We build machine-tending cells and want our own floor-mounted six-axis industrial robot arm for them, in place of bought-in arms.
The control cabinet, floor plates and grippers already exist and stay as they are.

1. Handle 20 kg at a reach of 1.65 m, from the first axis to the wrist centre. Our grippers ask up to 37 N m of axes 4 and 5, and 15 N m of axis 6.
2. Travel: axis 1 a full turn; axes 2 and 3 at least 220° each; axes 4 and 6 at least 360° each way; axis 5 at least 105° each way.
3. Speed: at least 150°/s on axes 1 to 3, 320°/s on 4 and 5, 450°/s on 6.
4. The wrist and the 450 mm behind its centre must roll freely inside a round machine port of 200 mm.
5. Free play at axes 4 to 6: at most 10 minutes of arc each.
6. Mass at most 325 kg, for our hoists.
7. Floor plate: four M16 threads, the front pair 436 mm apart, the rear pair 220 mm, 608 mm between pairs. The front pair has 35 mm guide sleeves, 10 mm high. Tool face: ISO 9409-1-40-4-M6.
8. The cabinet gives six 325 V motor supplies, 24 V and an RS-422 link. With power off, the arm must hold its pose and keep its position count. One joint at a time must be releasable by hand without the controller, to free a trapped person.
9. Bring eight 1 A and eight 5 A lines to sockets within 800 mm of the tool face.
10. Indoors, 5 to 45 °C, with oil mist and splashed coolant.
11. 1,500 a year, at a works cost of at most €15,000 without the cabinet. We are a machine works with our own gear cutting, but we cannot grind or lap tooth flanks after hardening.

**Design reasoning**

## What 20 kg at full stretch asks

The payload weighs 20 × 9.81 = 196 N. I set the links at 150 mm forward and 445 mm up to axis 2, 700 mm to axis 3, then 115 mm up and 795 mm along to the wrist centre. Reach is 150 + 700 + √(115² + 795²) = 1,653 mm. The flange lies 85 mm further.

With the load at the flange, I estimate 980 N m at axis 2 and 305 N m at axis 3, links included. A gripper that asks 37 N m of axis 5 has its load 37/196 = 189 mm from the wrist centre, so 104 mm ahead of the flange. That adds 20 N m: about 1,000 and 325 N m. Axis 3 decides much of what follows, because its reducer is rated at 343 N m.

## Four layout choices

| Taken | Weighed against it | Why that loses |
|---|---|---|
| Plain one-sided lower arm | Balancer or parallel link | The reducer holds 1,170 N m and 1,000 are asked; a balancer adds cost for torque already there |
| Wrist motors at the elbow, shafts through the forearm | Motors 5 and 6 in the fork | 4.7 kg at 0.7 m add 32 N m to axis 3; the shafts and gears saved give back about 11, and only 18 are left |
| Motor and signal cables through hollow reducers | Loops outside the joints | Loops swing out and catch on fixtures; a central bundle only twists |
| Motor 1 driving through an idler, 204 mm behind axis 1 | Direct mesh at 108 mm | The 120 mm motor would stand in the shoulder's cheek, which reaches 76 mm behind the axis, and in the bay where the cables rise |

## Torque and speed, axis by axis

Axes 1 and 2 share one 3.7 kW motor type, one hollow cycloidal reducer and most gears, which serves the cost aim. Axis 3 has a smaller set. Axes 4 to 6 use servos with planetary heads.

| Axis | Ratio | Load, N m | Rated / peak, N m | Motor × ratio, N m | Motor rpm at full speed |
|---|---|---|---|---|---|
| 1 | 128.6 | acceleration only | 1,170 / 2,900 | 1,518 | 3,750 of 4,000 at 175°/s |
| 2 | 128.6 | 1,000 | 1,170 / 2,900 | 1,518 | 3,750 of 4,000 at 175°/s |
| 3 | 134.1 | 325 | 343 / 858 | 536 | 3,910 of 4,500 at 175°/s |
| 4 | 54 | 37 | 60 / 120 | 69 | 3,240 of 5,000 at 360°/s |
| 5 | 50.6 | 37 | 50 / 100 | 64 | 3,040 of 5,000 at 360°/s |
| 6 | 31.8 | 15 | 15.4 / 25 | 20.4 | 2,650 of 5,000 at 500°/s |

Motor torques are before losses. Motor 6 also turns with axes 4 and 5. With a 7:1 head and both of them at 320°/s in the adding sense, about 230°/s would be left of the 450 asked, so it has a 4:1 head. That costs torque: with the 22% that axis 5's rating allows for losses, and 3% for one more bevel pair, 20.4 × 0.78 × 0.97 = 15.4 N m are left. The last bevel pair would bear 17, and the motor's 0.7 N m brake holds 22.

The big reducers' own bearings carry the links, without a second shoulder bearing. Reducer 1 is tipped by axis 2's 1,000 N m, at peak 2,900, and by the arm's weight, which hangs on axis 2, 150 mm ahead of axis 1; the moment its maker allows must be checked against that before release. Ten M12 screws on a 148 mm circle hold the lower arm. At 40 kN each they grip 10 × 40,000 × 0.15 × 0.074 = 4,440 N m, against a peak of 2,900.

## A full turn, and still a hard stop

A fixed 26 mm stop pin against a lug would cost axis 1 more than 15°. The pin therefore hangs from a 12 mm pivot and swings in a slot, so the lug meets it just past half a turn each way. At peak torque it takes 2,900/0.178 = 16.3 kN. I estimate about 470 MPa in it. It has no buffer and is changed after a crash. At 175°/s the payload alone brings 20/2 × (1.84 × 3.05)² = 315 J, which 16.3 kN would need 19 mm to stop. So before the design is released this stop must be laid out anew, with buffers and pin sized for the whole arm at full speed and the full turn kept. Thick buffers on the present lug would not do: the pin would have to swing so far that it lifts over the lug. Axes 2 and 3 meet rubber caps on cast posts, 1° past their ranges. At full speed and stretch the payload brings 20/2 × (1.69 × 3.05)² = 266 J to axis 2's cap. Over all its 7 mm of rubber that is 38 kN, where peak torque gives 2,900/0.145 = 20 kN. So the caps, posts and lugs of both axes must be sized anew for the whole arm as well.

## One bundle from floor to elbow

A bundle, 21.5 mm thick where it leaves the base, runs through 48 mm tubes at axes 1 and 2 and a 38 mm tube at axis 3. Axis 1 twists 330 mm of it by 180°, or 545° a metre; its screened cables are types for 900, and the single power wires are still to be tested. No cable crosses axis 4, so axes 4 to 6 turn without winding anything up inside. The tool sockets sit under the nose, ahead of the elbow. The tool's own lead must follow the roll from there; a guide for it, through ±400° and the port, has to be designed. The eight 5 A lines run outside, in a 12 mm cable held by four clips and sleeved along the lower arm. It can be changed without opening the arm, but its loops at the joints can catch.

## A wrist that rolls in the port

A tube and a shaft, one inside the other, drive axes 5 and 6 through spur gears in the fork and bevel pairs of 10:46. The widest corner is the rim of the side covers: √(68.4² + 57²) = 89 mm, so the wrist rolls in a 178 mm circle.

We cannot finish flanks after hardening. Bought spiral bevel sets would remove that problem from the bevels, but the cost aim speaks for straight teeth milled here, with only the lapping sent out. Gears behind the motor pinions are shrunk on or dowelled, shims set the bevels, and each wrist motor is slid into mesh before it is tightened. I estimate 7 minutes of play at axis 5 and 9 at axis 6, with lapped pairs only.

The aluminium forearm grows more than its steel shafts: 563 mm × 11·10⁻⁶ × 50 K = 0.31 mm for the longer one. Both shafts have 0.5 mm of end float.

## Iron near the floor, aluminium beyond the elbow

In the same section, aluminium would bend about 2.4 times as far as ductile iron, so the lower arm is iron. Beyond axis 3, the 18 N m left carry only 2.8 kg more at 650 mm, so the castings there are aluminium, except the small tilt body, which holds closely spaced bearings.

| Pieces | Material | Process and what it asks |
|---|---|---|
| Base, frame, lower arm, tilt body | Ductile iron | Sand cast, milled; about 1.5° draft, 3 mm stock, openings to hold the cores; the tilt body is cast solid |
| Elbow housing, nose, forearm, fork | Aluminium A356 | The same |
| Hood | PC-ABS | Injection moulded, 3 mm wall, sides tapered to leave the core |
| Gears, bevel shafts | 16MnCr5 | Turned, hobbed or milled, case-hardened, seats ground |
| Journal, drive shafts, trunnions, flange, idler pin, stop pin | 42CrMo4 | Turned, seats and seal tracks ground |
| Cable tubes, spacers, bushes, tool holder and tip | Steel C45 | Turned; spacers and seal tracks ground |
| Wrist covers, harness tube | Aluminium 6061-T6 | Turned |
| Plates, brackets, stays | Steel DC01 | Laser-cut, bent where needed |
| Gaskets; dampers, button pad | NBR; foam under the hood | Die cut; moulded |
| Two circuit boards | FR4 | Reflow soldered; the brake board varnished |

At 1,500 a year, sand patterns suit eight castings, seven of them cored; metal dies for all of them would work against the cost aim. The hood is visible and thin, so it earns its mould.

Bought: motors, reducers, bearings, seals, sockets, plugs, both batteries and the charger.

## Power off, and people near

Each motor has a spring-applied brake. Six sealed buttons on the base release one brake each from a 24 V service supply. With the cabinet dead they would release nothing, so each arm comes with a 24 V battery pack of 2 Ah with its own fuse, kept on its charger in a closed box beside the arm. Its plug goes into the arm's power socket in place of the cabinet's and feeds only the buttons. The largest brake draws 0.75 A, so a full pack holds it open for about 2/0.75 = 2.7 hours. Axes 2 and 3 can drop when released, and axes 4 to 6 can let the gripper and its load swing down, so the arm and its load are propped or slung first. The pack is to be tried on every brake. A second battery, in the base, keeps the measurement board counting turns.

## Building and servicing it

The frame is fitted with idler, tubes and reducer 1, then lowered on the base and screwed from below. Reducer 2, motors 1 and 2 and the lower arm follow. Forearm, nose and wrist are built as one unit on the bench; two dowels in the elbow guide it before the drive shaft's bearing enters. The upper arm is then hung on, the harness laid, and the covers closed.

Axes 1 to 4 have separate oil rooms with fill and drain. The wrist has one plug and must be turned over to drain. Behind motors 5 and 6, the M4 holes end 3.9 mm short of the oil, so drilling depth must be watched.

## Check against the brief

1. Payload and reach: reach met, 1,653 mm. Wrist torques: axes 4 and 5 met singly, 60 and 50 N m against 37. Axis 6's 15.4 against 15, and the 17 N m of its last bevel pair, rest on estimates and are not shown. Acting together, axis 6 adds 15 × 14/22 = 9.5 N m to axis 5's drive, making 46.5 of 50. Both also load axis 4's drive, which then needs 37 + 46.5 × 26/50.6 + 15 × 10.4/31.8 = 66 N m against 60: missed if all three act in full at once. So axis 4 needs a stronger motor or a higher ratio. The losses must be measured; any other drive that falls short needs the same. Axis 3 runs at about 95% of its rating on estimated weights; to be tested.
2. Travel: met; 360°, 250°, 255°, ±400°, ±120°, ±400°.
3. Speed: met; 175, 360 and 500°/s for each axis alone. In combined moves motor 6 turns 10.4 times with each turn of axis 4 and 20.2 times with each turn of axis 5. With both at 320°/s in the adding sense, axis 6 still has its full 450°/s at (450 × 31.8 + 320 × (10.4 + 20.2))/6 = 4,020 of 5,000 rpm. Motor 5 needs 320 × (50.6 + 26)/6 = 4,085, as it turns with axis 4. Whether the losses leave the 15 N m asked, and how well axis 6 controls with so low a ratio, is to be tested, with the wrist axes run together.
4. Port: met without the tool's lead, 178 of 200 mm, over 511 mm behind the wrist centre.
5. Play: to be tested; it depends on outside lapping.
6. Mass: 273 kg is the figure aimed at; summed link by link I estimate about 293. Both are below 325, the second by just under a tenth, so this is not shown until the arm is weighed.
7. Floor plate and tool face: patterns met, 436, 220 and 608 mm; 18.5 mm holes, sleeve seats 12 mm deep. Both seats are drawn at exactly 35 mm; their play and spacing tolerance are still to be set.
8. Supply, holding and count: provided; to be tested. Motor 2's brake must hold 1,000/128.6 = 7.8 N m; the brake torques of all motors but 6 have yet to be specified. Release: provided, one joint at a time, from the battery pack with controller and cabinet dead; to be tested on every brake.
9. Tool lines: met, about 685 mm from the flange. The outside cable's loops are to be tested over the full travel.
10. Environment: to be tested. Gear rooms, boards and wrist motors are sealed, but the lower arm's hollow is open and drained, so its cables get wet and must be types proof against coolant and oil.
11. Cost: not costed; the parts must be priced against the €15,000. Shared drives, no balancer, sand castings and straight bevel teeth serve it.

One need is missed outside this list: the hard stop of axis 1 cannot stop the arm from full speed. The new stop needed before release is not yet in the model, which still has the unbuffered pin. Nor are stops for axes 2 and 3 sized for that speed. The release battery pack, its plug and its charger are kept beside the arm and are not modelled either.

design.py (build123d, millimetres) builds the pieces and their assembly, and ends with product, the parts list, where each made piece names the folder of its shop programs. Its other words: bodies: what moves as one, the first standing still; joins: how the copies of a body hold; joints: a tree, each at 0 in the pose drawn; couples: gears, screws, belts and cables; followers: pushed along until they touch; order: each copy with the way it comes from, and how far; show: about six seconds of the product at work; stands: false if it is held, hung or bolted down; mounted: what a wall, door or bench holds; carries: the load of its use; yearly: how many are made in a year; spec: the ratings, loads, sizes and flows of such a product; drives: what moves each axis; tools: tool points with their payload; harnesses: wires and cables with their ends, holds and runs, cut to length; tolerances: datums, sizes and fits that matter, by piece. Part 1 of 5:

FILE: design.py
"""Six-axis industrial robot arm: 20 kg payload, 1.65 m reach."""

import math
from bisect import bisect
from collections import namedtuple
from functools import cache
from itertools import accumulate

from build123d import *


# ---------------------------------------------------------------- kinds of size lists
Spur = namedtuple("Spur", "module teeth start width backlash")
Bevel = namedtuple("Bevel", "module teeth mate shift")
Reducer = namedtuple("Reducer", "flange thick spigot carrier height case_circle case_screws case_m carrier_circle carrier_m sleeve sleeve_circle sleeve_pilot tube tube_bore core seal room offset ratio")
Motor = namedtuple("Motor", "side length flange pilot circle screw shaft head", defaults=(0,))  # head: the ratio of its planetary gearbox
# A turned piece. outside, inside: steps (diameter, end) or cones (diameter, end diameter, end) from start on; grooves: (diameter, from, to); threads: (diameter, pitch, from, to)
Turned = namedtuple("Turned", "outside inside grooves threads start", defaults=((), (), (), 0))
# Machined features. Each place has its z pointing out of the face; above is the metal that stands over the mouth.
Hole = namedtuple("Hole", "place d depth kind above pitch drilled", defaults=("drill", 0, 0, 0))
Seat = namedtuple("Seat", "place d depth cored fit above", defaults=(0, True, 0))
Pad = namedtuple("Pad", "place length width radius stock hollow", defaults=(4, 0))
Groove = namedtuple("Groove", "place d width bore")
Mouth = namedtuple("Mouth", "place d")
Funnel = namedtuple("Funnel", "place d")
Slot = namedtuple("Slot", "place d depth")  # for a dowel; it is longer along x
Keyseat = namedtuple("Keyseat", "place length width depth")
Key = namedtuple("Key", "shaft start width length run_out", defaults=(0,))  # run_out: how much further its seat is milled

# ---------------------------------------------------------------- skeleton and pose
SHOULDER_X, SHOULDER_Z = 150, 445
LOWER_LENGTH, ELBOW_RISE, FOREARM_REACH, FLANGE_REACH = 700, 115, 795, 85
SWING, LEAN, DIP, TILT = 60, 46, 45, 45  # axis 1; lower arm from upright; forearm below level; axis 5
RANGES = {1: (-180, 180), 2: (-95, 155), 3: (-180, 75), 4: (-400, 400), 5: (-120, 120), 6: (-400, 400)}
POSE = {1: SWING, 2: LEAN, 3: DIP - LEAN, 4: 0, 5: TILT, 6: 0}

# ---------------------------------------------------------------- shop practice and standard parts
DRAFT, STOCK, BLEND, BREAK, LEAD_IN, RING_LEAD_IN = 1.5, 3, 4, 0.5, 0.6, 1.2
PITCH = {3: 0.5, 4: 0.7, 5: 0.8, 6: 1, 8: 1.25, 10: 1.5, 12: 1.75, 16: 2}
CLEAR = {3: 3.4, 4: 4.5, 5: 5.5, 6: 6.6, 8: 9, 10: 11, 12: 13.5}
CAP_HEAD = {3: (5.5, 2.5), 4: (7, 3), 5: (8.5, 4), 6: (10, 5), 8: (13, 6), 10: (16, 8), 12: (18, 10)}  # ISO 4762: head, key
BUTTON_HEAD = {3: (5.7, 2), 4: (7.6, 2.5), 5: (9.5, 3), 6: (10.5, 4)}  # ISO 7380: head, key
BEARING_BORE = {28: 27.99, 32: 31.99, 35: 34.99, 37: 36.99, 42: 41.97, 55: 54.96, 100: 99.95}  # ISO 286: M7 for ball bearings, P7 for rollers
BEARING_SEAT = {10: 10.005, 15: 15.005, 25: 25.005, 35: 35.02, 55: 55.03}  # ISO 286: k5 up to 25, m6 for the large roller bearings
HUB_SEAT = {10: 10.025, 14: 14.025, 17: 17.03, 24: 24.05, 50: 50.03}  # gears are shrunk on these, so that their keys never hammer
NEEDLE_BORE, PILOT_PLAY, SPANNER_PLAY = 24.96, 0.08, 0.04
SLIDING_SEAT, SLIDING_BORE = {17: 16.99, 55: 54.98}, {26: 26.02, 37: 37.02}  # ISO 286 g6 and G7, for a ring that floats or is clamped endways
KEYS = {3: (3, 1.8, 1.4), 4: (4, 2.5, 1.8), 5: (5, 3, 2.3), 6: (6, 3.5, 2.8), 14: (9, 5.5, 3.8)}  # DIN 6885 by width: height, depth in the shaft, depth in the hub
FUNNEL_ANGLE, FUNNEL_LENGTH = 15, 2.5  # ISO 3601-2 lead-in for the idler bush's O-ring
SLOT_FREE = 0.5  # the second dowel of a wide pair stands in a slot, which is free by so much toward the first and away from it
DOWEL_POSITION = 0.02  # the trunnion's dowels both carry torque, so their holes are held to this zone
CUP_POSITION = 0.02  # the flange's bearing cups stand close together, so their seats are held to this zone
PLUG_D, PLUG_PITCH, PLUG_RING, SCREW_RING = 12, 1.5, 1.5, 1  # DIN 908 oil plugs; DIN 7603 copper rings under plugs and screws
RING_GROOVE, RING_SUNK, SHIM = (3, 1.6), 0.8, 0.5  # width and depth of a face groove for 2 mm cord; DIN 988 shims, picked at assembly

# ---------------------------------------------------------------- drives of axes 1 to 3; z counts from a reducer's seating face toward its output
BIG = Reducer(250, 25, 199, 176, 45, 226, 14, 10, 148, 12, 104, 86, 70, 60, 48, 56, 80, 180, 108, 36.75)
SMALL = Reducer(182, 16, 140, 122, 33, 162, 12, 8, 100, 10, 78, 66, 52, 45, 38, 40, 62, 141, 84, 36.57)
SPIGOT, GEAR_FLOOR, GEAR_FACE, GEAR_ROOF, TUBE_SEAT, MOTOR_FACE = 26, 28, 32, 57, 72, 85  # depths behind the seating face
CASE_THREADS = {10: (17.5, 20), 8: (16, 18)}  # tapped and drilled depths; those of axis 1 stay 6 under the oil sump
DRAIN_R, DRAIN_D, DRAIN_RING, DRAIN_Z = 60, 7, (8, 2), 146.5  # an oil way through the big carrier and the base's roof; at axis 2 the lower arm shuts it
TUBE_CONE, GUIDE_D, GUIDE_SUNK, GUIDE_TOP = (4, 4), 52, 18, 440  # lead-in for the lip seals, slimmer and long; the harness tube on axis 1
CARRIER_HOLES, CARRIER_PILOT, SLEEVE_SCREWS, MOTOR_PILOT = 16, 3, 6, 8
MAIN_MOTOR = Motor(120, 310, 14, 110, 145, 8, 19)
ELBOW_MOTOR = Motor(90, 190, 12, 80, 100, 6, 19)
WRIST_MOTOR = Motor(60, 165, 10, 40, 70, 4, 12, 10)
FLANGE_MOTOR = WRIST_MOTOR._replace(length=145, head=4)  # motor 6 also turns with axes 4 and 5, so its ratio is low
MOTOR_PLAY = 0.1  # in the pilot bores of motors 4 to 6: each is slid into its mesh before it is screwed tight
SOCKET_OUT, SOCKET_BACK, SOCKET_SIDE = 16, 40, 18  # angled motor sockets: off the side, before the end, off the middle
MOTOR_2_ANGLE, MOTOR_3_ANGLE = 135, -60  # round their axes, from forward toward up
PINION_AT, PINION_FLOOR, PINION_LENGTH = 12, 31, 42
CENTRE_TEETH, IDLER_TEETH, MAIN_TEETH = Spur(2, 84, 0, 20, 0.1), Spur(2, 48, 0, 22, 0.1), Spur(2, 24, 20, 22, 0.1)
ELBOW_TEETH, ELBOW_PINION_TEETH = Spur(1.5, 88, 0, 20, 0.08), Spur(1.5, 24, 20, 22, 0.08)
IDLER_X, MOTOR_1_X = -132, -204
IDLER_Z, BUSH_Z, IDLER_TOP = 236, 216, 284
IDLER = Turned([(100, 22)], [(BEARING_BORE[35], 10), (31, 12), (BEARING_BORE[35], 22)])
IDLER_PIN = Turned([(12, SLIDING_SEAT[17], 1), (SLIDING_SEAT[17], 27), (21.98, 53), (26, 58)], grooves=[(18.8, 42, 44.7)], start=-4)  # its nose finds the idler, which rests on the bush
IDLER_PIN_FLATS, KEEPER_Y = [(22, 54.5, 58)], 19  # a washer beside its head keeps the pin down
PINION_KEY, WRIST_KEY = Key(MAIN_MOTOR.shaft, 15.5, 6, 25), Key(WRIST_MOTOR.shaft, 18, 4, 20)
IDLER_BUSH = Turned([(21.98, 20)], [(9, 10), (17.05, 20)], [(18.8, 4, 6.7)])

# ---------------------------------------------------------------- base
FEET = [(176, -218, 38), (176, 218, 38), (-432, 110, 30), (-432, -110, 30)]
FOOT_H, FOOT_HOLE, SLEEVE_SEAT, RELIEF = 28, 18.5, 35, 2
DRUM_R, DRUM_TOP, DRUM_ROOM, DRUM_ROOF, BASE_TOP = 141, 158, 128, 135, 160
BOX_REAR, BOX_HALF, BOX_TOP, BOX_WALL, BOX_ROOF = -398, 125, 150, 12, 132
HATCH_X, HATCH_SIZE, HATCH_RIM = -296, (192, 216), 18
PANEL_Z, PANEL_SIZE, PANEL_RIM, PANEL_STOCK = 90, (232, 108), 17, 2
HATCH_SCREWS = [(x, y) for x in (-87, 0, 87) for y in (-99, 99)]
PANEL_SCREWS = [(x, y) for x in (-107, 107) for y in (-44, 0, 44)]
BOTTOM_D, BOTTOM_SCREWS, BOTTOM_DEPTH = 286, (272, 8, 22.5), 6.5  # screws: circle, count, first angle
SHEET, PLATE, STOUT, GASKET, GASKET_GAP, GASKET_HOLE = 2, 3, 4, 1, 0.85, 6
POWER_SOCKET, POWER_CUT, POWER_SCREWS = (-30, 8), (86, 35), [(x, y) for x in (-51.5, 51.5) for y in (-16, 16)]  # heavy-duty size 16B
BAR_AT, BAR_SIZE, BAR_SCREWS, BAR_WAYS = (-30, -23), (96, 9, 12), [(-43, 0), (43, 0)], [(8 * k, 0) for k in range(-4, 5)]  # the earth bar inside the plate
SIGNAL_SOCKET, USER_SOCKET, SOCKET_HOLE = (66, -19), (66, 19), 20.2
MEASURE_AT, MEASURE_SIZE, BOARD = (-282, 24, 24), (100, 120), 1.6
MEASURE_HOLES = [(x, y) for x in (-44, 44) for y in (-54, 0, 54)]
BRAKE_AT, BRAKE_SIZE, BRAKE_DROP = (-10, 0), (60, 140), 10  # under the base cover
BRAKE_HOLES = [(x, y) for x in (-24, 24) for y in (-64, 0, 64)]
BUTTONS, BUTTON_D, BUTTON_WEB, BUTTON_RELIEF, BUTTON_PIN = [(0, 20 * k - 50) for k in range(6)], 11, 1.5, (18, 0.6), 2.3
BATTERY_AT, BATTERY, STRAP_SIDE, STRAP_HOLE, STRAP_WIDE, STRAP_THICK = (-282, -62, 16), (52, 30, 15), 26.2, 39, 16, 1
BATTERY_SUNK, EARTH_AT, LUG, BASE_BRACKET = 2, (-352, -68, 24), 0.8, (-102, 34, 100)
STOP_AT, STOP_D, STOP_FLOOR, STOP_PIVOT, STOP_SLOT, STOP_FACE = (176, -25), 26, 279, 262, (26.4, 46), 202
STOP_PIN, STOP_LUG = Turned([(STOP_D, 12)], start=-104), (36, 34, 46)  # the pin is changed after a crash; the base's lug
PIVOT_D, PIVOT_LENGTH, PIVOT_M, PIVOT_THREAD = 12, 50, 10, 16  # ISO 7379 shoulder screw
SEAL_PLUG_H, RIB_SQUEEZE, BUNDLE = 18, 1.7, 21.5  # the slit plug that grips the harness at the top of its tube

# ---------------------------------------------------------------- frame
SEAT_1_Z, SEAT_2_Y = 205, -70
HARNESS_TUBE = Turned([(GUIDE_D + 0.08, SEAT_1_Z + TUBE_SEAT), (GUIDE_D - 0.4, GUIDE_TOP)], [(BIG.tube_bore, GUIDE_TOP)], start=SEAT_1_Z + TUBE_SEAT - GUIDE_SUNK)  # the harness twists freely inside it
TABLE_R, TABLE_TOP, SKIRT_Z, SKIRT_R, SUMP_R = 150, 272, 168, 139, 126
LOBE_REAR, LOBE_HALF, LOBE_Z = -271, 68, 214
BARREL_R, CHEEK_NEAR, CHEEK_FAR, CHEEK_REAR, CHEEK_WEB = 130, 62, 12, -76, 40
BAY_R, LEDGE, LEDGE_Y = 118, (72, 44, 8, 90, 286), -84  # the ledge under the shoulder: length, height, corner, middle; the barrel's radius in the bay
DAMPER_2, DAMPER_3, DAMPER_Y, DAMPER_H = (145, 235), (112, 37.5), -88, 27  # radius and angle about their axes
DAMPER_SCREW, DAMPER_SEAT = 28, 8
DAMPER_CORNERS = [(-13, 20, 5), (-13, -20, 5), (14, -10, 10), (DAMPER_SCREW, 0, 10), (14, 10, 10)]
POST_CORNERS, POST_H, POST_PLAY = [(-11, 14, 4), (-11, -14, 4), (13, -9, 4), (13, 9, 4)], 24, 0.3  # each damper is a cap on a cast post, which takes the blow
DAMPER_BUSH = Turned([(9, DAMPER_SEAT - 0.5), (12, 9)], [(CLEAR[6], 9)])  # the screws tighten on these, not on the rubber

# ---------------------------------------------------------------- lower arm: x along it, z outward from the carriers' faces
ARM_MID, ARM_WALL, ARM_INNER, LUG_OUT = 46, 7, 4, 24
ARM_ROWS = [(x, -half, half, ARM_INNER, high, (3.5, 5), ARM_MID) for x, half, high in
            [(-103, 103, 95), (40, 101, 96), (130, 94, 96), (260, 85, 93), (440, 77, 89), (600, 74, 86), (670, 75, 85), (775, 75, 85)]]
ARM_ENDS = dict(start=(103, "z"), end=(75, "z"))
HUB_ANGLES = [side * (56.25 + 22.5 * k) for side in (1, -1) for k in range(5)]
HUB_SEATS = {BIG: 60, SMALL: 55}  # height of the screw heads' seats
HUB_BORES = {BIG: 96, SMALL: 49}
ARM_OVALS = [(52, 16, 44), (656, 16, 31)]  # place, half length, half width
ARM_DRAINS, ARM_DRAIN_D, ARM_DRAIN_Z = (-46, 716), 16, 70
ARM_BOSSES, ARM_BOSS_Z = [(x, side * y) for x, y in ((192, 56), (400, 52), (548, 36)) for side in (1, -1)], 91
CLIP_AT, CLIP_Z, CLIP_SCREW, CLIP_RISE, CLIP_FOOT, USER_CABLE = (135, 560), 102, 15, 9, 1.6, 12
WINDOW_X, WINDOW_SIZE, WINDOW_RIM = 350, (260, 100), 16
WINDOW_SCREWS = [(x, y) for x in (-100, 0, 100) for y in (-42, 42)]
ARM_BRACKETS, ARM_BRACKET_Y, ARM_BRACKET_Z = (290, 410), 18, 72
LUG_CORNERS = [(-9, 5, 5), (7, 5, 5), (-3, 46, 5), (-20, 42, 5)]  # along a damper's flank and away from it
LUG_FACE, LUG_SLANT, OVERRUN = 22.7, 10.5, 1  # where the flank lies; the lugs meet it so many degrees past the ranges
ZERO_MARKS = {BIG: (155, 130), SMALL: (119, -50)}  # in line with a lug's face
BRACKET_FOOT, BRACKET_LEG, BRACKET_WIDE, BRACKET_HOLES, BRACKET_REACH = 44, 42, 30, [(0, -8), (0, 8)], 34
TIE_WINDOW, TIE_HIGH, CORNER = (14, 14), 27, 3
TIE_REACH = 70  # the tie brackets are so much longer, to give the harness length to twist in
BUNDLE_OFF = 48  # from a harness bracket's screws to the middle of the bundle

# ---------------------------------------------------------------- elbow: origin on axis 3, x along the forearm
SEAT_3_Y, ELBOW_NEAR, ELBOW_FAR, ELBOW_R = -82, 79, 8, 98
BOX_SIDE, BOX_HIGH, BOX_CORNER = 83, 233, 36
DECK_REAR, DECK_UNDER, DECK_Z = -152, 66, 93
HOOD_FRONT, HOOD_WALL, HOOD_GAP, HOOD_TAPER = 111, 3, 2, 2.6
HOOD_BACK = [(-150, 95), (-146, 165), (-128, 236)]
CREASE = [(55, DECK_Z), (HOOD_FRONT + HOOD_GAP, 135)]
CREASE_RISE = math.atan2(CREASE[1][1] - DECK_Z, CREASE[1][0] - CREASE[0][0])
RIM_Y, RIM_SLOT, RIM_WIDE, ARCH_Z, FOAM = 78, 6, 3.5, 190, 3  # the hood's whole rim presses foam on a milled ledge
SIDE_PAD, ELBOW_BOSSES = (22, 48, 6, 125, 164), [(-100, 27), (84, -110)]  # a raised pad on the side of the gear box; tapped bosses for the user's fittings
STAY_X, STAY_Y, STAY_FOOT, STAY_LEG, STAY_WIDE = -80, 77.8, 30, 102, 36
STAY_SCREWS = [(20, -9), (20, 9)]
HOOD_SCREWS, LAMP_X, LAMP_D = [(STAY_X, 117), (STAY_X, 188), (100, 170)], -30, 16
MOTOR_WALL, ROLL_WALL, WALL_STEP, BOX_FACE = 64, 90, 163.5, 136
BOX_UNDER = 35  # the gear box's underside on the far side, which is the floor of the roll wheel's oil room
WRIST_MOTOR_TAPPED, WRIST_MOTOR_DRILLED = 7.5, 8.5  # the screw holes of motors 4 to 6 leave a tight wall to the oil behind them
TWIN_OFFSET, TWIN_ANGLE, ROLL_OFFSET = 45, 24, 80  # motors 5 and 6, and motor 4, about axis 4
BELLY_POCKET, BELLY_FLOOR = [(-122, 56, 7), (-92, 0, 7), (-68, 56, 7)], 52
GLAND_AT, GLAND_D = (-122, 44), 32
NOSE_SCREWS = [(side * y, z) for y, z in ((44, 100), (68, 57), (66, -63), (34, -91)) for side in (1, -1)]  # about axis 4
NOSE_DOWELS = [(60, 79), (-51, -78)]
NOSE_FLANGE, NOSE_LENGTH, NOSE_R, NOSE_TIP_R = 16, 147, 78.5, 74
CHIN_FACE, CHIN_SCREWS = 78, [(-12, -88), (12, -88)]
USER_PORTS, USER_HOLE = [(-30, -120), (-30, -152)], 16.2
CUP_REAR, CUP_FRONT, CONE_INSET = 180.75, 245, 1.75  # backs of the axis 4 bearing cups, and the cones' small faces from them
ROLL_SEAL, NOSE_DOWEL, WRIST_DOWEL = (80, 110, 10), (8, 28), (6, 24)  # the dowels enter before the drive shaft's bearings do
NOSE_RING, COLLAR_RING, WRIST_RING = 4, 36, 3.5  # O-rings: from the elbow's gear room, from axis 4, from the fork's gear room

# ---------------------------------------------------------------- forearm and its shafts
SHAFT_AT, TUBE_AT, JOURNAL_AT, FOREARM_AT, WRIST_FACE = 70, 91, 107, 284, 604
FLOAT = 0.5  # end play of drive tube and drive shaft, which grow less with heat than the forearm round them
FOREARM_SKIN = [(73, -STOCK), (73, 18), (49, 46), (47, 130), (42, 262), (39, 286), (46, 307)]
FOREARM_ROOM = [(57, -30), (57, 14, 4), (30, 14), (30, 44, 9), (41, 70, 9), (40, 130), (33, 280, 9), (14, 300, 9), (14, 350)]
FOREARM_FLANGE, COLLAR_DEPTH, JOURNAL_CIRCLE = 14, 17, 96
WRIST_SCREWS, WRIST_DOWELS = [(y, z) for y in (-44, 44) for z in (-40, 40)], [(12, 50), (-12, -50)]
JOURNAL = Turned([(45, 11.5), (HUB_SEAT[50], 52), (SLIDING_SEAT[55], 136), (BEARING_SEAT[55], 160.75), (75.5, 80, 164.75), (80, 178), (119.97, 194)],
                 [(SLIDING_BORE[37], 7 + FLOAT), (32, 186), (40, 194)], [(42.8, 8.5, 11.5)], [(45, 1.5, 0, 8.5)])
ROLL_SPACER = Turned([(64, CUP_FRONT - CUP_REAR + 2 * CONE_INSET)], [(55.2, CUP_FRONT - CUP_REAR + 2 * CONE_INSET)])  # ground to set the preload; the nut then clamps wheel and cones solid
DRIVE_TUBE = Turned([(23.8, 3), (HUB_SEAT[24], 16), (BEARING_SEAT[25], 23), (28, 503), (28, 26, 506), (BEARING_SEAT[25], 513), (HUB_SEAT[24], 526), (23.8, 529)], [(19, 5), (16, 524), (19, 529)])
DRIVE_SHAFT = Turned([(BEARING_SEAT[10], 8), (HUB_SEAT[10], 20), (11.5, 13, 21.5), (13, 551), (HUB_SEAT[10], 563), (BEARING_SEAT[10], 571)])
SHAFT_SEAL, FOREARM_SEAL_AT = (13, 19, 3), 16  # a lip seal in each end of the drive tube; the forearm's seal behind its face
ROLL_KEY, TUBE_KEYS, SHAFT_KEYS = Key(50, 13.5, 14, 36), [Key(24, z, 4, 8) for z in (7.5, 513.5)], [Key(10, z, 3, 10) for z in (9, 552)]
SPUR_BACKLASH, BEVEL_BACKLASH = 0.01, 0.015
SIDE_BACKLASH = 0.04  # the side gears' centres are fixed, so their teeth are thinned further
WRIST_PINION_TEETH, ROLL_TEETH = Spur(1.25, 20, 0, 12, SPUR_BACKLASH), Spur(1.25, 108, 0, 14, SPUR_BACKLASH)
TUBE_TEETH, SIDE_TEETH = Spur(1.25, 52, 0, 10, SPUR_BACKLASH), Spur(1.25, 22, 1.5, 11, SIDE_BACKLASH)
WRIST_PINION = Turned([(27.5, 12), (21, 26)], [(WRIST_MOTOR.shaft, 26)])
ROLL_WHEEL = Turned([(137.5, 14), (70, 40)], [(ROLL_KEY.shaft, 40)])
TUBE_GEAR = Turned([(67.5, 10), (30, 13)], [(TUBE_KEYS[0].shaft, 13)])
SHAFT_GEAR = Turned([(67.5, 10), (16, 12)], [(SHAFT_KEYS[0].shaft, 12)])
HEAD_SHOULDER = 15  # on the shafts of the planetary heads

# ---------------------------------------------------------------- wrist: origin at its centre; bevel gears count from their apex
FORK_REAR, FORK_R, FORK_GAP, FORK_SLOT, FORK_FACE = WRIST_FACE - FOREARM_REACH, 57, 30, -122, 62
FORK_ROWS = [(x, -half, half, -high, high, n, 0) for x, half, high, n in
             [(FORK_REAR - 9, 71, 59, 4), (-160, 71, 59, 4), (-110, 68, 58, 4.5), (-60, 66, 56, 5), (0, 64, 54, 5)]]
SIDE_Y, GEAR_ROOM, SIDE_BEARING, NEEDLE_AT = 46.25, 29, 149, 50
CHEEK_GAP, CHEEK_STEP = 34.5, -28  # the slot is wider round axis 5, for the tilt body's bosses
CROWN_ROOM, CROWN_FLOOR, CUP_Y, COVER_CIRCLE, TILT_SEAL = 95, 51, 40, 105, (35, 47, 5)
BEVEL_PINION, CROWN = Bevel(2, 10, 46, 0.35), Bevel(2, 46, 10, -0.35)
CROSS_PINION, FLANGE_TEETH = Bevel(2, 14, 22, 0.2), Bevel(2, 22, 14, -0.2)
BEVEL_ADDENDUM, BEVEL_DEDENDUM = 0.9, 1.1
SIDE_KEY, CROWN_KEY, FLANGE_KEY = Key(14, 159.5, 4, 20), Key(14, 58.2, 4, 8, 4), Key(17, 13, 5, 10)
SIDE_SHAFT = Turned([(19.1, 24.5, 44.8), (24.5, 45.5), (17, SIDE_BEARING), (BEARING_SEAT[15], 157.8), (HUB_SEAT[14], 193.7)], grooves=[(15, 45.5, 48.5)], start=35)
SIDE_GEAR = Turned([(21, -15.5), (23, 1.5), (30, 12.5), (21, 18)], [(SIDE_KEY.shaft, 18)], start=-18)  # either end runs inside the lugs of a DIN 472 circlip
TILT_R, TILT_HALF, TILT_NOSE_R, TILT_NOSE = 33, 28, 27, 72
TILT_BOSS, TILT_BOSS_D, TRUNNION_FLOOR, TILT_TAIL, WHEEL_ROOM, END_CAP = 33, 44, 30, -25, (46.5, 18), (47, 7)
CONE_BACK, CROWN_SEAT = CUP_Y + 14, 58  # a shim behind each cone: the near one sets the mesh of axis 5, the far one the preload
CROWN_RIM, CROWN_DISH = [(70.8, 92.4, 8.95), (92.4, 18.25)], (69, CROWN_SEAT - SIDE_Y)
TILT_CROWN = Turned(CROWN_RIM, [CROWN_DISH, (8, 18.25)], start=6.85)
CROWN_WHEEL = Turned([*CROWN_RIM, (30, 20.25)], [CROWN_DISH, (CROWN_KEY.shaft, 20.25)], start=6.85)
TRUNNION_LEAD = TRUNNION_FLOOR + 1.1  # each trunnion enters its seal against the lip, which a cone opens
TILT_TRUNNION = Turned([(33.8, 34.98, TRUNNION_LEAD), (34.98, CUP_Y), (BEARING_SEAT[35], CONE_BACK + SHIM), (43, CROWN_SEAT)], start=TRUNNION_FLOOR)
TRUNNION_DOWELS, TRUNNION_SCREWS = [(-11, 0), (11, 0)], [(x, y) for x in (-6.5, 6.5) for y in (-10, 10)]  # through crown and trunnion into the tilt body
HOLLOW_TRUNNION = Turned([(33, TRUNNION_FLOOR), (34.2, 34.98, TRUNNION_LEAD), (34.98, CUP_Y), (BEARING_SEAT[35], CONE_BACK + SHIM), (44, 57)], [(BEARING_BORE[28], 31), (24.5, 50), (BEARING_BORE[28], 57)],
                         [(31.6, 28.5, TRUNNION_FLOOR)], [(33, 1, 23.5, 28.5)], 23.5)
CROSS_SHAFT = Turned([(22.1, 31.4, 20.6), (31.4, 25, 23), (19, 24), (BEARING_SEAT[15], 56.8), (HUB_SEAT[14], 66.3)], start=14.5)
CROSS_SPACER = Turned([(19, 19)], [(15.1, 19)])  # ground to the trunnion's land: the end screw clamps through it, not through the balls
END_WASHER, PULLER_CIRCLE = Turned([(26, 4)], [(6.6, 0.58), (6.6, 13.44, 4)]), 52
FLANGE_CUPS, FLANGE_WIDE, FLANGE_SHOULDER, FLANGE_SEAL = (36, 48), 12, 37, 71.5  # two 32905 stand back to back on a shoulder of the tilt body
FLANGE_CONES, FLANGE_LAND = (FLANGE_CUPS[0] - FLANGE_WIDE, FLANGE_CUPS[1] + FLANGE_WIDE), FLANGE_CUPS[1] - FLANGE_CUPS[0]
INNER_SPACER = Turned([(30, FLANGE_LAND)], [(25.1, FLANGE_LAND)])  # ground to set the preload; the end screw then clamps wheel and cones solid
TOOL_FLANGE = Turned([(HUB_SEAT[17], FLANGE_CONES[0] + 0.2), (BEARING_SEAT[25], FLANGE_CONES[1]), (27.5, 30, 64), (30, 73), (56, 79), (49.98, FLANGE_REACH)], start=11.7)  # ISO 9409-1-40-4-M6
FLANGE_WHEEL = Turned([(30.2, 45.2, 12.75), (45.2, 13.1), (45.2, 40.2, 17), (31, FLANGE_CONES[0] - SHIM)], [(29, 11.5), (FLANGE_KEY.shaft, FLANGE_CONES[0] - SHIM)], start=8.5)
FLANGE_CIRCLE, FLANGE_RECESS = 40, (25, 6)  # ISO 9409-1-40-4-M6
WRIST_COVER = Turned([(2 * FORK_R, 5.5), (70, 60, 10.5)], [(96, 2.5), (38, 8.5)])
TOOL_HOLDER = Turned([(24.97, 0), (58, 10), (27, 72)], grooves=[(24, 32, 37), (24, 50, 53)], start=-5)
TOOL_TIP = Turned([(12, 0), (25, 52), (25, 20, 62), (20, 76), (20, 6, 82)], grooves=[(9.4, -3.5, 0)], threads=[(12, 1.75, -18, -3.5)], start=-18)
TIP_FLATS = [(22, 44, 62)]


# ================================================================ places
def facing(origin, z, x=None):
    """A place whose z points along z."""
    return Plane(origin, x or ((0, 1, 0) if abs(z[0]) > 0.9 else (1, 0, 0)), z).location


def polar(radius, angle):
    return radius * math.cos(math.radians(angle)), radius * math.sin(math.radians(angle))


def ring(diameter, count, first=0):
    return [polar(diameter / 2, first + 360 * k / count) for k in range(count)]


def spread(place, points, z=0):
    return [place * Pos(x, y, z) for x, y in points]


def up(z):
    return Pos(0, 0, z)


FLIP = Rot(180, 0, 0)
NEAR = (0, -1, 0)
BASE = Rot(0, 0, -SWING)
SEAT_1 = facing((0, 0, SEAT_1_Z), (0, 0, -1), (-1, 0, 0))
SHOULDER = facing((SHOULDER_X, SEAT_2_Y, SHOULDER_Z), NEAR)
SEAT_2 = SHOULDER * Rot(0, 0, MOTOR_2_ANGLE)
LOWER = SHOULDER * up(BIG.height) * Rot(0, 0, 90 - LEAN)
UPPER = Pos(SHOULDER_X, 0, SHOULDER_Z) * Rot(0, LEAN, 0) * up(LOWER_LENGTH) * Rot(0, DIP - LEAN, 0)
SEAT_3 = facing((0, SEAT_3_Y, 0), NEAR) * Rot(0, 0, MOTOR_3_ANGLE)  # in the elbow housing
ROLL = facing((0, 0, ELBOW_RISE), (1, 0, 0))  # axis 4 in the elbow housing
WRIST = UPPER * Pos(FOREARM_REACH, 0, ELBOW_RISE)
HAND = WRIST * Rot(0, TILT, 0)
AHEAD = facing((0, 0, 0), (1, 0, 0))
SIDES = [facing((0, 0, 0), (0, side, 0)) for side in (-1, 1)]  # along axis 5: the side that tilts, the side that turns the flange
HUBS = {BIG: Pos(), SMALL: Pos(LOWER_LENGTH, 0, 0) * Rot(0, 0, 180)}  # in the lower arm
MOTOR_1_SEAT = SEAT_1 * Pos(-MOTOR_1_X, 0, -MOTOR_FACE) * FLIP
MOTOR_2_SEAT = SEAT_2 * Pos(BIG.offset, 0, -MOTOR_FACE) * FLIP
MOTOR_3_SEAT = SEAT_3 * Pos(SMALL.offset, 0, -MOTOR_FACE) * FLIP
WRIST_MOTOR_SEATS = [ROLL * Pos(0, ROLL_OFFSET, ROLL_WALL) * FLIP,
                     *(ROLL * Pos(*polar(TWIN_OFFSET, a), MOTOR_WALL) * Rot(0, 0, 90) * FLIP for a in (180 - TWIN_ANGLE, TWIN_ANGLE))]
HATCH = Pos(HATCH_X, 0, BOX_TOP)
PANEL = facing((BOX_REAR, 0, PANEL_Z), (-1, 0, 0), (0, -1, 0))
WINDOW = Pos(WINDOW_X, 0, 0) * FLIP
FORK_BACK = facing((FORK_REAR, 0, 0), (-1, 0, 0), (0, -1, 0))
BASE_BRACKET_SEAT = Pos(BASE_BRACKET) * Rot(0, 0, 90) * FLIP
FRAME_BRACKET_SEATS = [SHOULDER * Pos(-90, -42, -MOTOR_FACE) * FLIP, SEAT_2 * up(-MOTOR_FACE) * Rot(0, 0, 180) * Pos(BUNDLE_OFF, 0) * FLIP]
ARM_BRACKET_SEATS = [Pos(x, ARM_BRACKET_Y, ARM_BRACKET_Z) * Rot(0, 0, 90) * FLIP for x in ARM_BRACKETS]
ARM_EARTH_SEAT = Pos(WINDOW_X, ARM_BRACKET_Y, ARM_BRACKET_Z - 4) * FLIP
ELBOW_BRACKET_SEAT = SEAT_3 * up(-MOTOR_FACE) * Rot(0, 0, 120) * Pos(BUNDLE_OFF - 2, 0) * FLIP
DAMPER_SEATS = [facing((x, DAMPER_Y, z), NEAR) * Rot(0, 0, angle) * Pos(radius, 0) for x, z, (radius, angle) in ((SHOULDER_X, SHOULDER_Z, DAMPER_2), (0, 0, DAMPER_3))]
FRAME_CLIP_SEATS = [facing((-240, 0, LOBE_Z + 2), (0, 0, -1)), facing((-18, STOCK - TABLE_R, 234), NEAR) * Rot(0, 0, -40)]
ARM_CLIP_SEATS = [Pos(x, CLIP_SCREW, CLIP_Z) * Rot(0, 0, 90) for x in CLIP_AT]
FRAME_PORTS = [Pos(-62, 92, TABLE_TOP + 1), Pos(MOTOR_1_X + 10, 38, LOBE_Z + 2) * FLIP, *spread(SEAT_2 * up(4 - MOTOR_FACE) * FLIP, [(0, 72), polar(83, 90 + MOTOR_2_ANGLE)])]
ELBOW_PORTS = [*spread(SEAT_3 * up(-3 - MOTOR_FACE) * FLIP, [(-50, 14), (-5, 52)]), facing((124, BOX_SIDE - 1.5, 88), (0, 1, 0)), Pos(124, -30, BOX_HIGH - 3)]
CARRIER_PORT, DRAIN_PORT = Pos(0, DRAIN_R, BIG.height), facing((0, DRUM_R + 0.5, DRAIN_Z), (0, 1, 0))
VALVE_PORT = Pos(124, 30, BOX_HIGH - 3)
FORK_PORT = Pos(FORK_REAR + 17, -12, FORK_R)
STOP_PIVOT_FACE = facing((STOP_FACE, STOP_AT[1], STOP_PIVOT), (1, 0, 0))
KEEPER_SEAT = Pos(IDLER_X, KEEPER_Y, IDLER_TOP + IDLER_PIN.outside[3][1] - IDLER_PIN.outside[2][1])
STAY_SEATS = [Pos(STAY_X, side * STAY_Y, DECK_Z) * Rot(0, 0, -side * 90) for side in (-1, 1)]
STRIP_SEATS = [Pos(CREASE[0][0], side * (BOX_SIDE - 1 + RIM_Y) / 2, DECK_Z) * Rot(0, -math.degrees(CREASE_RISE), 0) for side in (-1, 1)]
GLAND_SEAT = Pos(*GLAND_AT, DECK_UNDER + 3) * FLIP


# ================================================================ sculpted bodies
def section(x, y0, y1, z0, z1, n, mid, slope, side):
    """The outline across X at x: y0 to y1 wide at height mid, z0 to z1 high. n: 2 an ellipse, 3 full, 6 nearly square; (above, below) if they differ. Both halves lean in from mid by slope, the draft."""
    y, half, edges = (y0 + y1) / 2, (y1 - y0) / 2, []
    for high, power in zip((z1 - mid, z0 - mid), n if isinstance(n, tuple) else (n, n)):
        if abs(high) < 1e-6:
            edges.append(Edge.make_line((x, y1, mid), (x, y0, mid)))
            continue
        lean = min(slope * abs(high), 0.6 * half)
        turns = [k * math.pi / 400 for k in range(401)]
        rise = [abs(math.sin(t)) ** (2 / power) if 0 < k < 400 else 0 for k, t in enumerate(turns)]
        fine = [Vector(x, y + (half - lean * r) * math.copysign(abs(math.cos(t)) ** (2 / power), math.cos(t)), mid + high * r) for t, r in zip(turns, rise)]
        run = [0, *accumulate((b - a).length for a, b in zip(fine, fine[1:]))]
        spots = [(bisect(run, s := run[-1] * k / 12) - 1, s) for k in range(1, 12)]
        points = [fine[0], *(fine[i] + (fine[i + 1] - fine[i]) * ((s - run[i]) / (run[i + 1] - run[i])) for i, s in spots), fine[-1]]
        ways = [Vector(0, -lean, way * high).normalized() * (run[-1] / 12) for way in (1, -1)]
        edges.append(Edge.make_spline(points, ways, parameters=list(range(13)), scale=False))
    return Wire([edges[side < 0], Edge.make_line((x, y0, mid), (x, y1, mid))] if side else edges)


def rounded(s, depth, how):
    """Rows that close the end s over depth: a "dome", a barrel about "y" or "z" (which narrows at its tip, for draft), or "flat" with an edge of that radius."""
    x, y0, y1, z0, z1, n, mid = s
    y, out = (y0 + y1) / 2, []
    for f in (0.12, 0.2, 0.3, 0.4, 0.5, 0.6, 0.7, 0.8, 0.87, 0.93, 0.97, 0.99, 1):
        fy, fz = {"dome": (f, f), "y": (1, f), "z": (f, 1 - (1 - f) ** 4 * 1.3), "flat": (1, 1)}[how]
        edge = abs(depth) * (1 - f) * (how == "flat")
        out.append((x + depth * (1 - math.sqrt(1 - f * f)), y + (y0 - y) * fy + edge, y + (y1 - y) * fy - edge, mid + (z0 - mid) * fz + edge, mid + (z1 - mid) * fz - edge, n, mid))
    return out


def even(rows):
    """Rows at even steps, on curves that pass through the given ones and never overshoot them: a loft through uneven sections bulges."""
    flat = [(*r[:5], *(r[5] if isinstance(r[5], tuple) else (r[5], r[5])), r[6]) for r in rows]
    steps = [math.hypot(b[0] - a[0], max(abs(v - u) for u, v in zip(a[1:5], b[1:5]))) for a, b in zip(flat, flat[1:])]
    rates = [[(v - u) / h for u, v in zip(a, b)] for a, b, h in zip(flat, flat[1:], steps)]
    slopes = [rates[0], *([2 * p * q / (p + q) if p * q > 0 else 0 for p, q in zip(a, b)] for a, b in zip(rates, rates[1:])), rates[-1]]
    out, count = [], min(max(round(sum(steps) / 15), 20), 40)
    for i in range(count):
        s, k = i * sum(steps) / (count - 1), 0
        while k < len(steps) - 1 and s > steps[k]:
            s, k = s - steps[k], k + 1
        t, h = s / steps[k], steps[k]
        r = [(1 + 2 * t) * (1 - t) ** 2 * a + t * (1 - t) ** 2 * h * p + t * t * (3 - 2 * t) * b + t * t * (t - 1) * h * q for a, b, p, q in zip(flat[k], flat[k + 1], slopes[k], slopes[k + 1])]
        out.append((*r[:5], (r[5], r[6]), r[7]))
    return out


def laid(rows, wall, start, end, past):
    rows = [(*r[:5], r[5] if len(r) > 5 else 2.5, r[6] if len(r) > 6 else (r[3] + r[4]) / 2) for r in rows]
    if wall:
        slope = lambda k, i: (rows[min(k + 1, len(rows) - 1)][i] - rows[max(k - 1, 0)][i]) / (rows[min(k + 1, len(rows) - 1)][0] - rows[max(k - 1, 0)][0])
        rows = [(r[0], *(r[i] + wall * math.hypot(1, slope(k, i)) * (1 if i % 2 else -1) for i in range(1, 5)), *r[5:]) for k, r in enumerate(rows)]
    for way, how in ((1, start), (-1, end)):
        first, rest = (rows[0], rows[1:]) if way > 0 else (rows[-1], rows[-2::-1])
        first = (first[0] + way * (wall if how else -past * bool(wall)), *first[1:])
        rows = ((rounded(first, way * max(how[0] - wall, 1), how[1]) if how else [first]) + rest)[::way]
    return even(rows)


def body(rows, wall=0.0, start=None, end=None, side=0, past=1.0, draft=1.5, at=Plane.XY):
    """A smooth solid along X through rows (x, y0, y1, z0, z1, n, mid); n and mid may be left off; mid = z0 (a flat bottom) is for solid bodies with square or dome ends only.
    start, end: (depth, "dome", "y", "z" or "flat") closes that end inside the first or last x, round or with an edge radius, and the next row lies further in than depth; None cuts it square and leaves it open.
    With wall: the room inside, which runs past an open end. side: 1 or -1 gives only what lies above or below mid; a room then reaches 1 past it, so that a half shell is the one less the other. at: where X, Y and Z lie."""
    rows = [(*r[:6], r[6] - side * bool(wall)) for r in laid(rows, wall, start, end, past)]
    near = [(rows[max(k - 1, 0)], rows[min(k + 1, len(rows) - 1)]) for k in range(len(rows))]
    steep = [min(math.hypot(1, max(abs(b[1] - a[1]), abs(b[2] - a[2])) / (b[0] - a[0])), 4) for a, b in near]
    return Solid.make_loft([at * section(*r, math.tan(math.radians(draft)) * s, side) for r, s in zip(rows, steep)])


# ================================================================ outlines and features
def hull(circles):
    """The outline stretched round circles (x, y, radius), which are given anticlockwise."""
    normals = []
    for (x0, y0, r0), (x1, y1, r1) in zip(circles, circles[1:] + circles[:1]):
        normals.append(math.degrees(math.atan2(y1 - y0, x1 - x0) - math.acos((r0 - r1) / math.hypot(x1 - x0, y1 - y0))))
    on = lambda circle, angle: Vector(circle[:2]) + Vector(polar(circle[2], angle))
    with BuildSketch() as outline:
        with BuildLine():
            for k, circle in enumerate(circles):
                a, b = normals[k - 1], normals[k]
                ThreePointArc(on(circle, a), on(circle, a + (b - a) % 360 / 2), on(circle, b))
                Line(on(circle, b), on(circles[(k + 1) % len(circles)], b))
        make_face()
    return outline.sketch


def shape(corners):
    """A polygon; a corner (x, y, radius) is rounded."""
    with BuildSketch() as outline:
        Polygon(*[c[:2] for c in corners], align=None)
        for x, y, radius in (c for c in corners if len(c) == 3):
            fillet(outline.vertices().sort_by_distance((x, y, 0))[0], radius)
    return outline.sketch


def oblong(length, width, radius, x=0, y=0):
    with BuildSketch() as outline, Locations((x, y)):
        if length == width == 2 * radius:
            Circle(radius)
        else:
            RectangleRounded(length, width, radius)
    return outline.sketch


def spun(corners):
    """A solid of revolution about z from its half section (radius, z)."""
    with BuildPart() as solid:
        revolve(Plane.XZ * shape(corners), Axis.Z)
    return solid.part


def drum(diameter, z0, z1):
    return Solid.make_cylinder(diameter / 2, z1 - z0, Plane.XY.offset(z0))


def boss(diameter, z0, z1):
    """A drafted round boss that has its diameter at z1."""
    return spun([(0, z0), (diameter / 2 + abs(z1 - z0) * math.tan(math.radians(DRAFT)), z0), (diameter / 2, z1), (0, z1)])


def prism(outline, z0, z1):
    return Solid.extrude(up(z0) * outline.face(), (0, 0, z1 - z0))


def slab(outline, above, below=0, edge=0, draft=DRAFT):
    """An outline drawn both ways from the parting with draft, its end edges rounded."""
    with BuildPart() as solid:
        for way, amount in ((1, above), (-1, below)):
            if amount:
                with BuildPart(mode=Mode.PRIVATE) as half:
                    extrude(outline, amount, dir=(0, 0, 1), taper=draft)
                    if edge:
                        fillet(half.edges().group_by(Axis.Z)[-1], min(edge, amount - 2))
                add(half.part if way > 0 else half.part.mirror(Plane.XY))
    return solid.part


def inside_corners(solid):
    """The sharp hollow edges, which a pattern maker fills with a blend."""
    sides, found = {}, []
    for face in solid.faces():
        for edge in face.edges():
            sides.setdefault(edge, []).append(face)
    for edge, pair in sides.items():
        if len(pair) == 2 and edge.length > 0.5:
            a, b = (face.normal_at(edge @ 0.5) for face in pair)
            if a.dot(b) < 0.9 and solid.is_inside(edge @ 0.5 + (a - b).normalized() * 0.2):
                found.append(edge)
    return found


def tap_drill(hole):
    """Diameter and depth of the hole under a thread."""
    pitch = hole.pitch or PITCH[hole.d]
    return round(hole.d - pitch + 0.01, 1), hole.drilled or hole.depth + 3 * pitch


def cutter(feature):
    """What one machined feature takes away."""
    f, point = feature, math.tan(math.radians(20)) / 2
    if isinstance(f, Pad):
        return f.place * prism(oblong(f.length, f.width, f.radius), 0, f.stock)
    if isinstance(f, Keyseat):
        return f.place * prism(hull([(way * (f.length - f.width) / 2, 0, f.width / 2) for way in (-1, 1)]), -f.depth, 1)
    if isinstance(f, Groove):
        return f.place * drum(f.d, -f.width, 0)
    r = f.d / 2
    if isinstance(f, Mouth):
        return f.place * spun([(0, 0), (r + RING_LEAD_IN, 0), (r, -RING_LEAD_IN), (0, -RING_LEAD_IN)])
    if isinstance(f, Funnel):
        return f.place * spun([(0, 0), (r + FUNNEL_LENGTH * math.tan(math.radians(FUNNEL_ANGLE)), 0), (r, -FUNNEL_LENGTH), (0, -FUNNEL_LENGTH)])
    if isinstance(f, Slot):
        outline = lambda radius: hull([(way * SLOT_FREE, 0, radius) for way in (-1, 1)])
        return f.place * (prism(outline(r), -f.depth, 0) + FLIP * slab(outline(r + LEAD_IN), LEAD_IN, draft=45))
    led = isinstance(f, Seat) and f.fit or isinstance(f, Hole) and f.kind == "ream"
    mouth = [(0, f.above), (r + LEAD_IN, 0), (r, -LEAD_IN)] if led and not f.above else [(0, f.above), (r, f.above)]
    if isinstance(f, Seat) or f.kind == "flat":
        floor = [(0, -f.depth)]
    elif f.kind == "sink":
        return f.place * spun([(0, 0), (r, 0), (0, -r)])
    elif f.kind == "drill":
        floor = [(0, -f.depth - f.d * point)]
    else:
        core, deep = tap_drill(f) if f.kind == "tap" else (f.d - 0.2, f.depth + 1.5)
        floor = [(core / 2, -f.depth), (core / 2, -deep), (0, -deep - core * point * (core <= 25))]
    return f.place * spun([*mouth, (r, -f.depth), *floor])


def machine(features):
    add([cutter(f) for f in features], mode=Mode.SUBTRACT)


def round_pad(place, diameter, stock=STOCK + 1, hollow=0):
    return Pad(place, diameter, diameter, diameter / 2, stock, hollow)


def tapped(places, d, depth):
    return [Hole(p, d, depth, "tap") for p in places]


def screw_seats(places, d, length, above=STOCK):
    """Clearance holes under spot faces or counterbores."""
    return [f for p in places for f in (Hole(p, CAP_HEAD[d][0] + 2, 0, "flat", above), Hole(p, CLEAR[d], length + 1))]


def dowel_seats(place, points, d, depth):
    """A reamed hole for the first dowel, and a slot that points at it for the second."""
    (x0, y0), (x1, y1) = points
    return [Hole(place * Pos(x0, y0), d, depth, "ream"), Slot(place * Pos(x1, y1) * Rot(0, 0, math.degrees(math.atan2(y1 - y0, x1 - x0))), d, depth)]


def keyseat(key):
    long = key.length + key.run_out
    return Keyseat(facing((key.shaft / 2, 0, key.start + long / 2), (1, 0, 0), (0, 0, 1)), long, key.width, KEYS[key.width][1])


def key_bed(key):
    """Where a key lies in its shaft."""
    return keyseat(key).place * Pos(-key.run_out / 2, 0, -KEYS[key.width][1])


def oil_ports(places, wall, thread=14):
    return [f for p in places for f in (Hole(p, 20, 0, "flat", 6), Hole(p, PLUG_D, thread, "tap", pitch=PLUG_PITCH, drilled=wall))]


def mark(place):
    """A dimple that lines up with one on the next link, or with a lug of the lower arm, when the axis stands at zero: the turn counts are set there."""
    return Hole(place, 3, 1, above=1)


def ring_groove(place, circles):
    """An O-ring's groove in a face; its middle is stretched round the circles."""
    wide, deep = RING_GROOVE
    outer, inner = (hull([(x, y, r + side * wide / 2) for x, y, r in circles]) for side in (1, -1))
    return place * prism(outer - inner, -deep, 1)


def case_holes(reducer):
    return ring(reducer.case_circle, reducer.case_screws, 180 / reducer.case_screws)


def carrier_holes(reducer):
    return ring(reducer.carrier_circle, CARRIER_HOLES, 180 / CARRIER_HOLES)


def hub_holes(reducer):
    return [polar(reducer.carrier_circle / 2, a) for a in HUB_ANGLES]


def motor_holes(motor):
    return ring(motor.circle, 4, 45)


def reducer_seat(place, reducer, stock=STOCK + 1):
    """Face, pilot bore, screw ring and the cable tube's seat, all from one side."""
    r, (deep, drilled) = reducer, CASE_THREADS[reducer.case_m]
    return [round_pad(place, r.flange + 3, stock, r.spigot - 8), Seat(place, r.spigot + PILOT_PLAY, GEAR_FLOOR + 3, r.spigot - 2 * STOCK),
            Seat(place * up(-GEAR_ROOF), r.tube, TUBE_SEAT - GEAR_ROOF, r.core), *(Hole(p, r.case_m, deep, "tap", drilled=drilled) for p in spread(place, case_holes(r)))]


def motor_seat(place, motor, stock=STOCK + 3):
    return [Pad(place, motor.side + 3, motor.side + 3, 10, stock), Seat(place, motor.pilot, MOTOR_PILOT + 1, motor.pilot - 2 * STOCK),
            *tapped(spread(place, motor_holes(motor)), motor.screw, 2 * motor.screw + 3)]


def bracket_seat(place, spot=0):
    """A harness bracket stands on a spot-faced boss, or in a milled recess."""
    recess = Pad(place * Pos(BRACKET_FOOT / 2 - BRACKET_REACH, 0), BRACKET_FOOT + 8, BRACKET_WIDE + 8, 10, STOCK + 3)
    return [Hole(place, spot, 0, "flat", STOCK + 1) if spot else recess, *tapped(spread(place, BRACKET_HOLES), 5, 10.5)]


def earth_seat(place):
    return [Hole(place, 15, 0, "flat", 4), Hole(place, 5, 11, "tap")]


def damper_outline(corners, grow=0):
    return hull([(x, y, radius + grow) for x, y, radius in corners])


def damper_post(grow=0):
    """Its foot is flared."""
    return slab(damper_outline(POST_CORNERS, grow), POST_H + grow, edge=2) + slab(damper_outline(POST_CORNERS, grow + 1.2), 2.5, draft=35)


def damper_boss(place):
    """Its foot stands on the parting."""
    return place * (up(DAMPER_Y) * slab(damper_outline(DAMPER_CORNERS, 9), -DAMPER_Y) + damper_post())


def damper_seat(place):
    return [Hole(place * Pos(DAMPER_SCREW, 0), 12, 0, "flat", 1), Hole(place * Pos(DAMPER_SCREW, 0), 6, 13, "tap")]

def gear_room(reducer, motor, offset):
    """The cored room behind a reducer, for centre gear and pinion, with its ways out to the three seats."""
    r, mouth = reducer, reducer.spigot / 2 - STOCK
    wide = r.room / 2
    with BuildPart() as room:
        add(drum(2 * mouth, -SPIGOT + 2, 20))
        add(drum(2 * min(wide, mouth), -GEAR_FLOOR - 2, 0))
        add(spun([(0, -GEAR_ROOF), (wide, -GEAR_ROOF, 3), (wide, -GEAR_FLOOR - 1), (0, -GEAR_FLOOR - 1)]))
        add(prism(hull([(0, 0, wide - 4), (offset, 0, motor.pilot / 2 - STOCK)]), -GEAR_ROOF, -GEAR_FLOOR))
        add(drum(r.core, -MOTOR_FACE - 20, -GEAR_ROOF))
        add(Pos(offset, 0) * drum(motor.pilot - 2 * STOCK, -MOTOR_FACE - 20, -GEAR_ROOF))
    return room.part


# ================================================================ castings
@cache
def base_skin():
    with BuildPart() as skin:
        with BuildSketch(mode=Mode.PRIVATE) as foot:
            add(hull(FEET))
            corners = foot.vertices()
            with Locations((470, 0), (-30, 475), (-30, -475)):
                Circle(300, mode=Mode.SUBTRACT)
            fillet([v for v in foot.vertices() if min(v.distance_to(c) for c in corners) > 1], 30)
        with Locations(up(RELIEF)):
            add(slab(foot.sketch, FOOT_H - RELIEF, edge=5))
            add(slab(oblong(-BOX_REAR - 20, 2 * BOX_HALF, 16, BOX_REAR / 2 - 40), BOX_TOP - 2 - RELIEF, edge=10))
        add(spun([(0, RELIEF), (DRUM_R + 4.5, RELIEF), (DRUM_R, DRUM_TOP, 8), (0, DRUM_TOP)]))
        fillet(inside_corners(skin.solid()), 2 * BLEND)
        add(boss(BIG.spigot, DRUM_TOP, BASE_TOP + CARRIER_PILOT + STOCK))
        add(boss(BOTTOM_D + 30, RELIEF, -STOCK))
        add(HATCH * up(-10) * slab(oblong(*HATCH_SIZE, 12), 10 + STOCK))
        add([Rot(0, 0, math.degrees(math.atan2(y, x))) * base_rib() for x, y, _ in FEET[:2]])
        add([Pos(x, y) * boss(2 * r - 6, RELIEF, -STOCK) for x, y, r in FEET])
        lug = Rot(0, 0, math.degrees(math.atan2(STOP_AT[1], STOP_AT[0]))) * Pos(-math.hypot(*STOP_AT), 0, BOX_TOP - 6)
        add(lug * slab(oblong(*STOP_LUG[:2], 10), STOP_LUG[2], edge=3, draft=7))  # the stop pin meets this lug
    return skin.part


def base_rib():
    with BuildPart() as rib:
        add(up(20) * slab(oblong(140, 20, 6, 180), 100))
        extrude(Plane.XZ * shape([(100, 0), (255, 0), (255, 22), (100, 90)]), 20, both=True, mode=Mode.INTERSECT)
    return rib.part
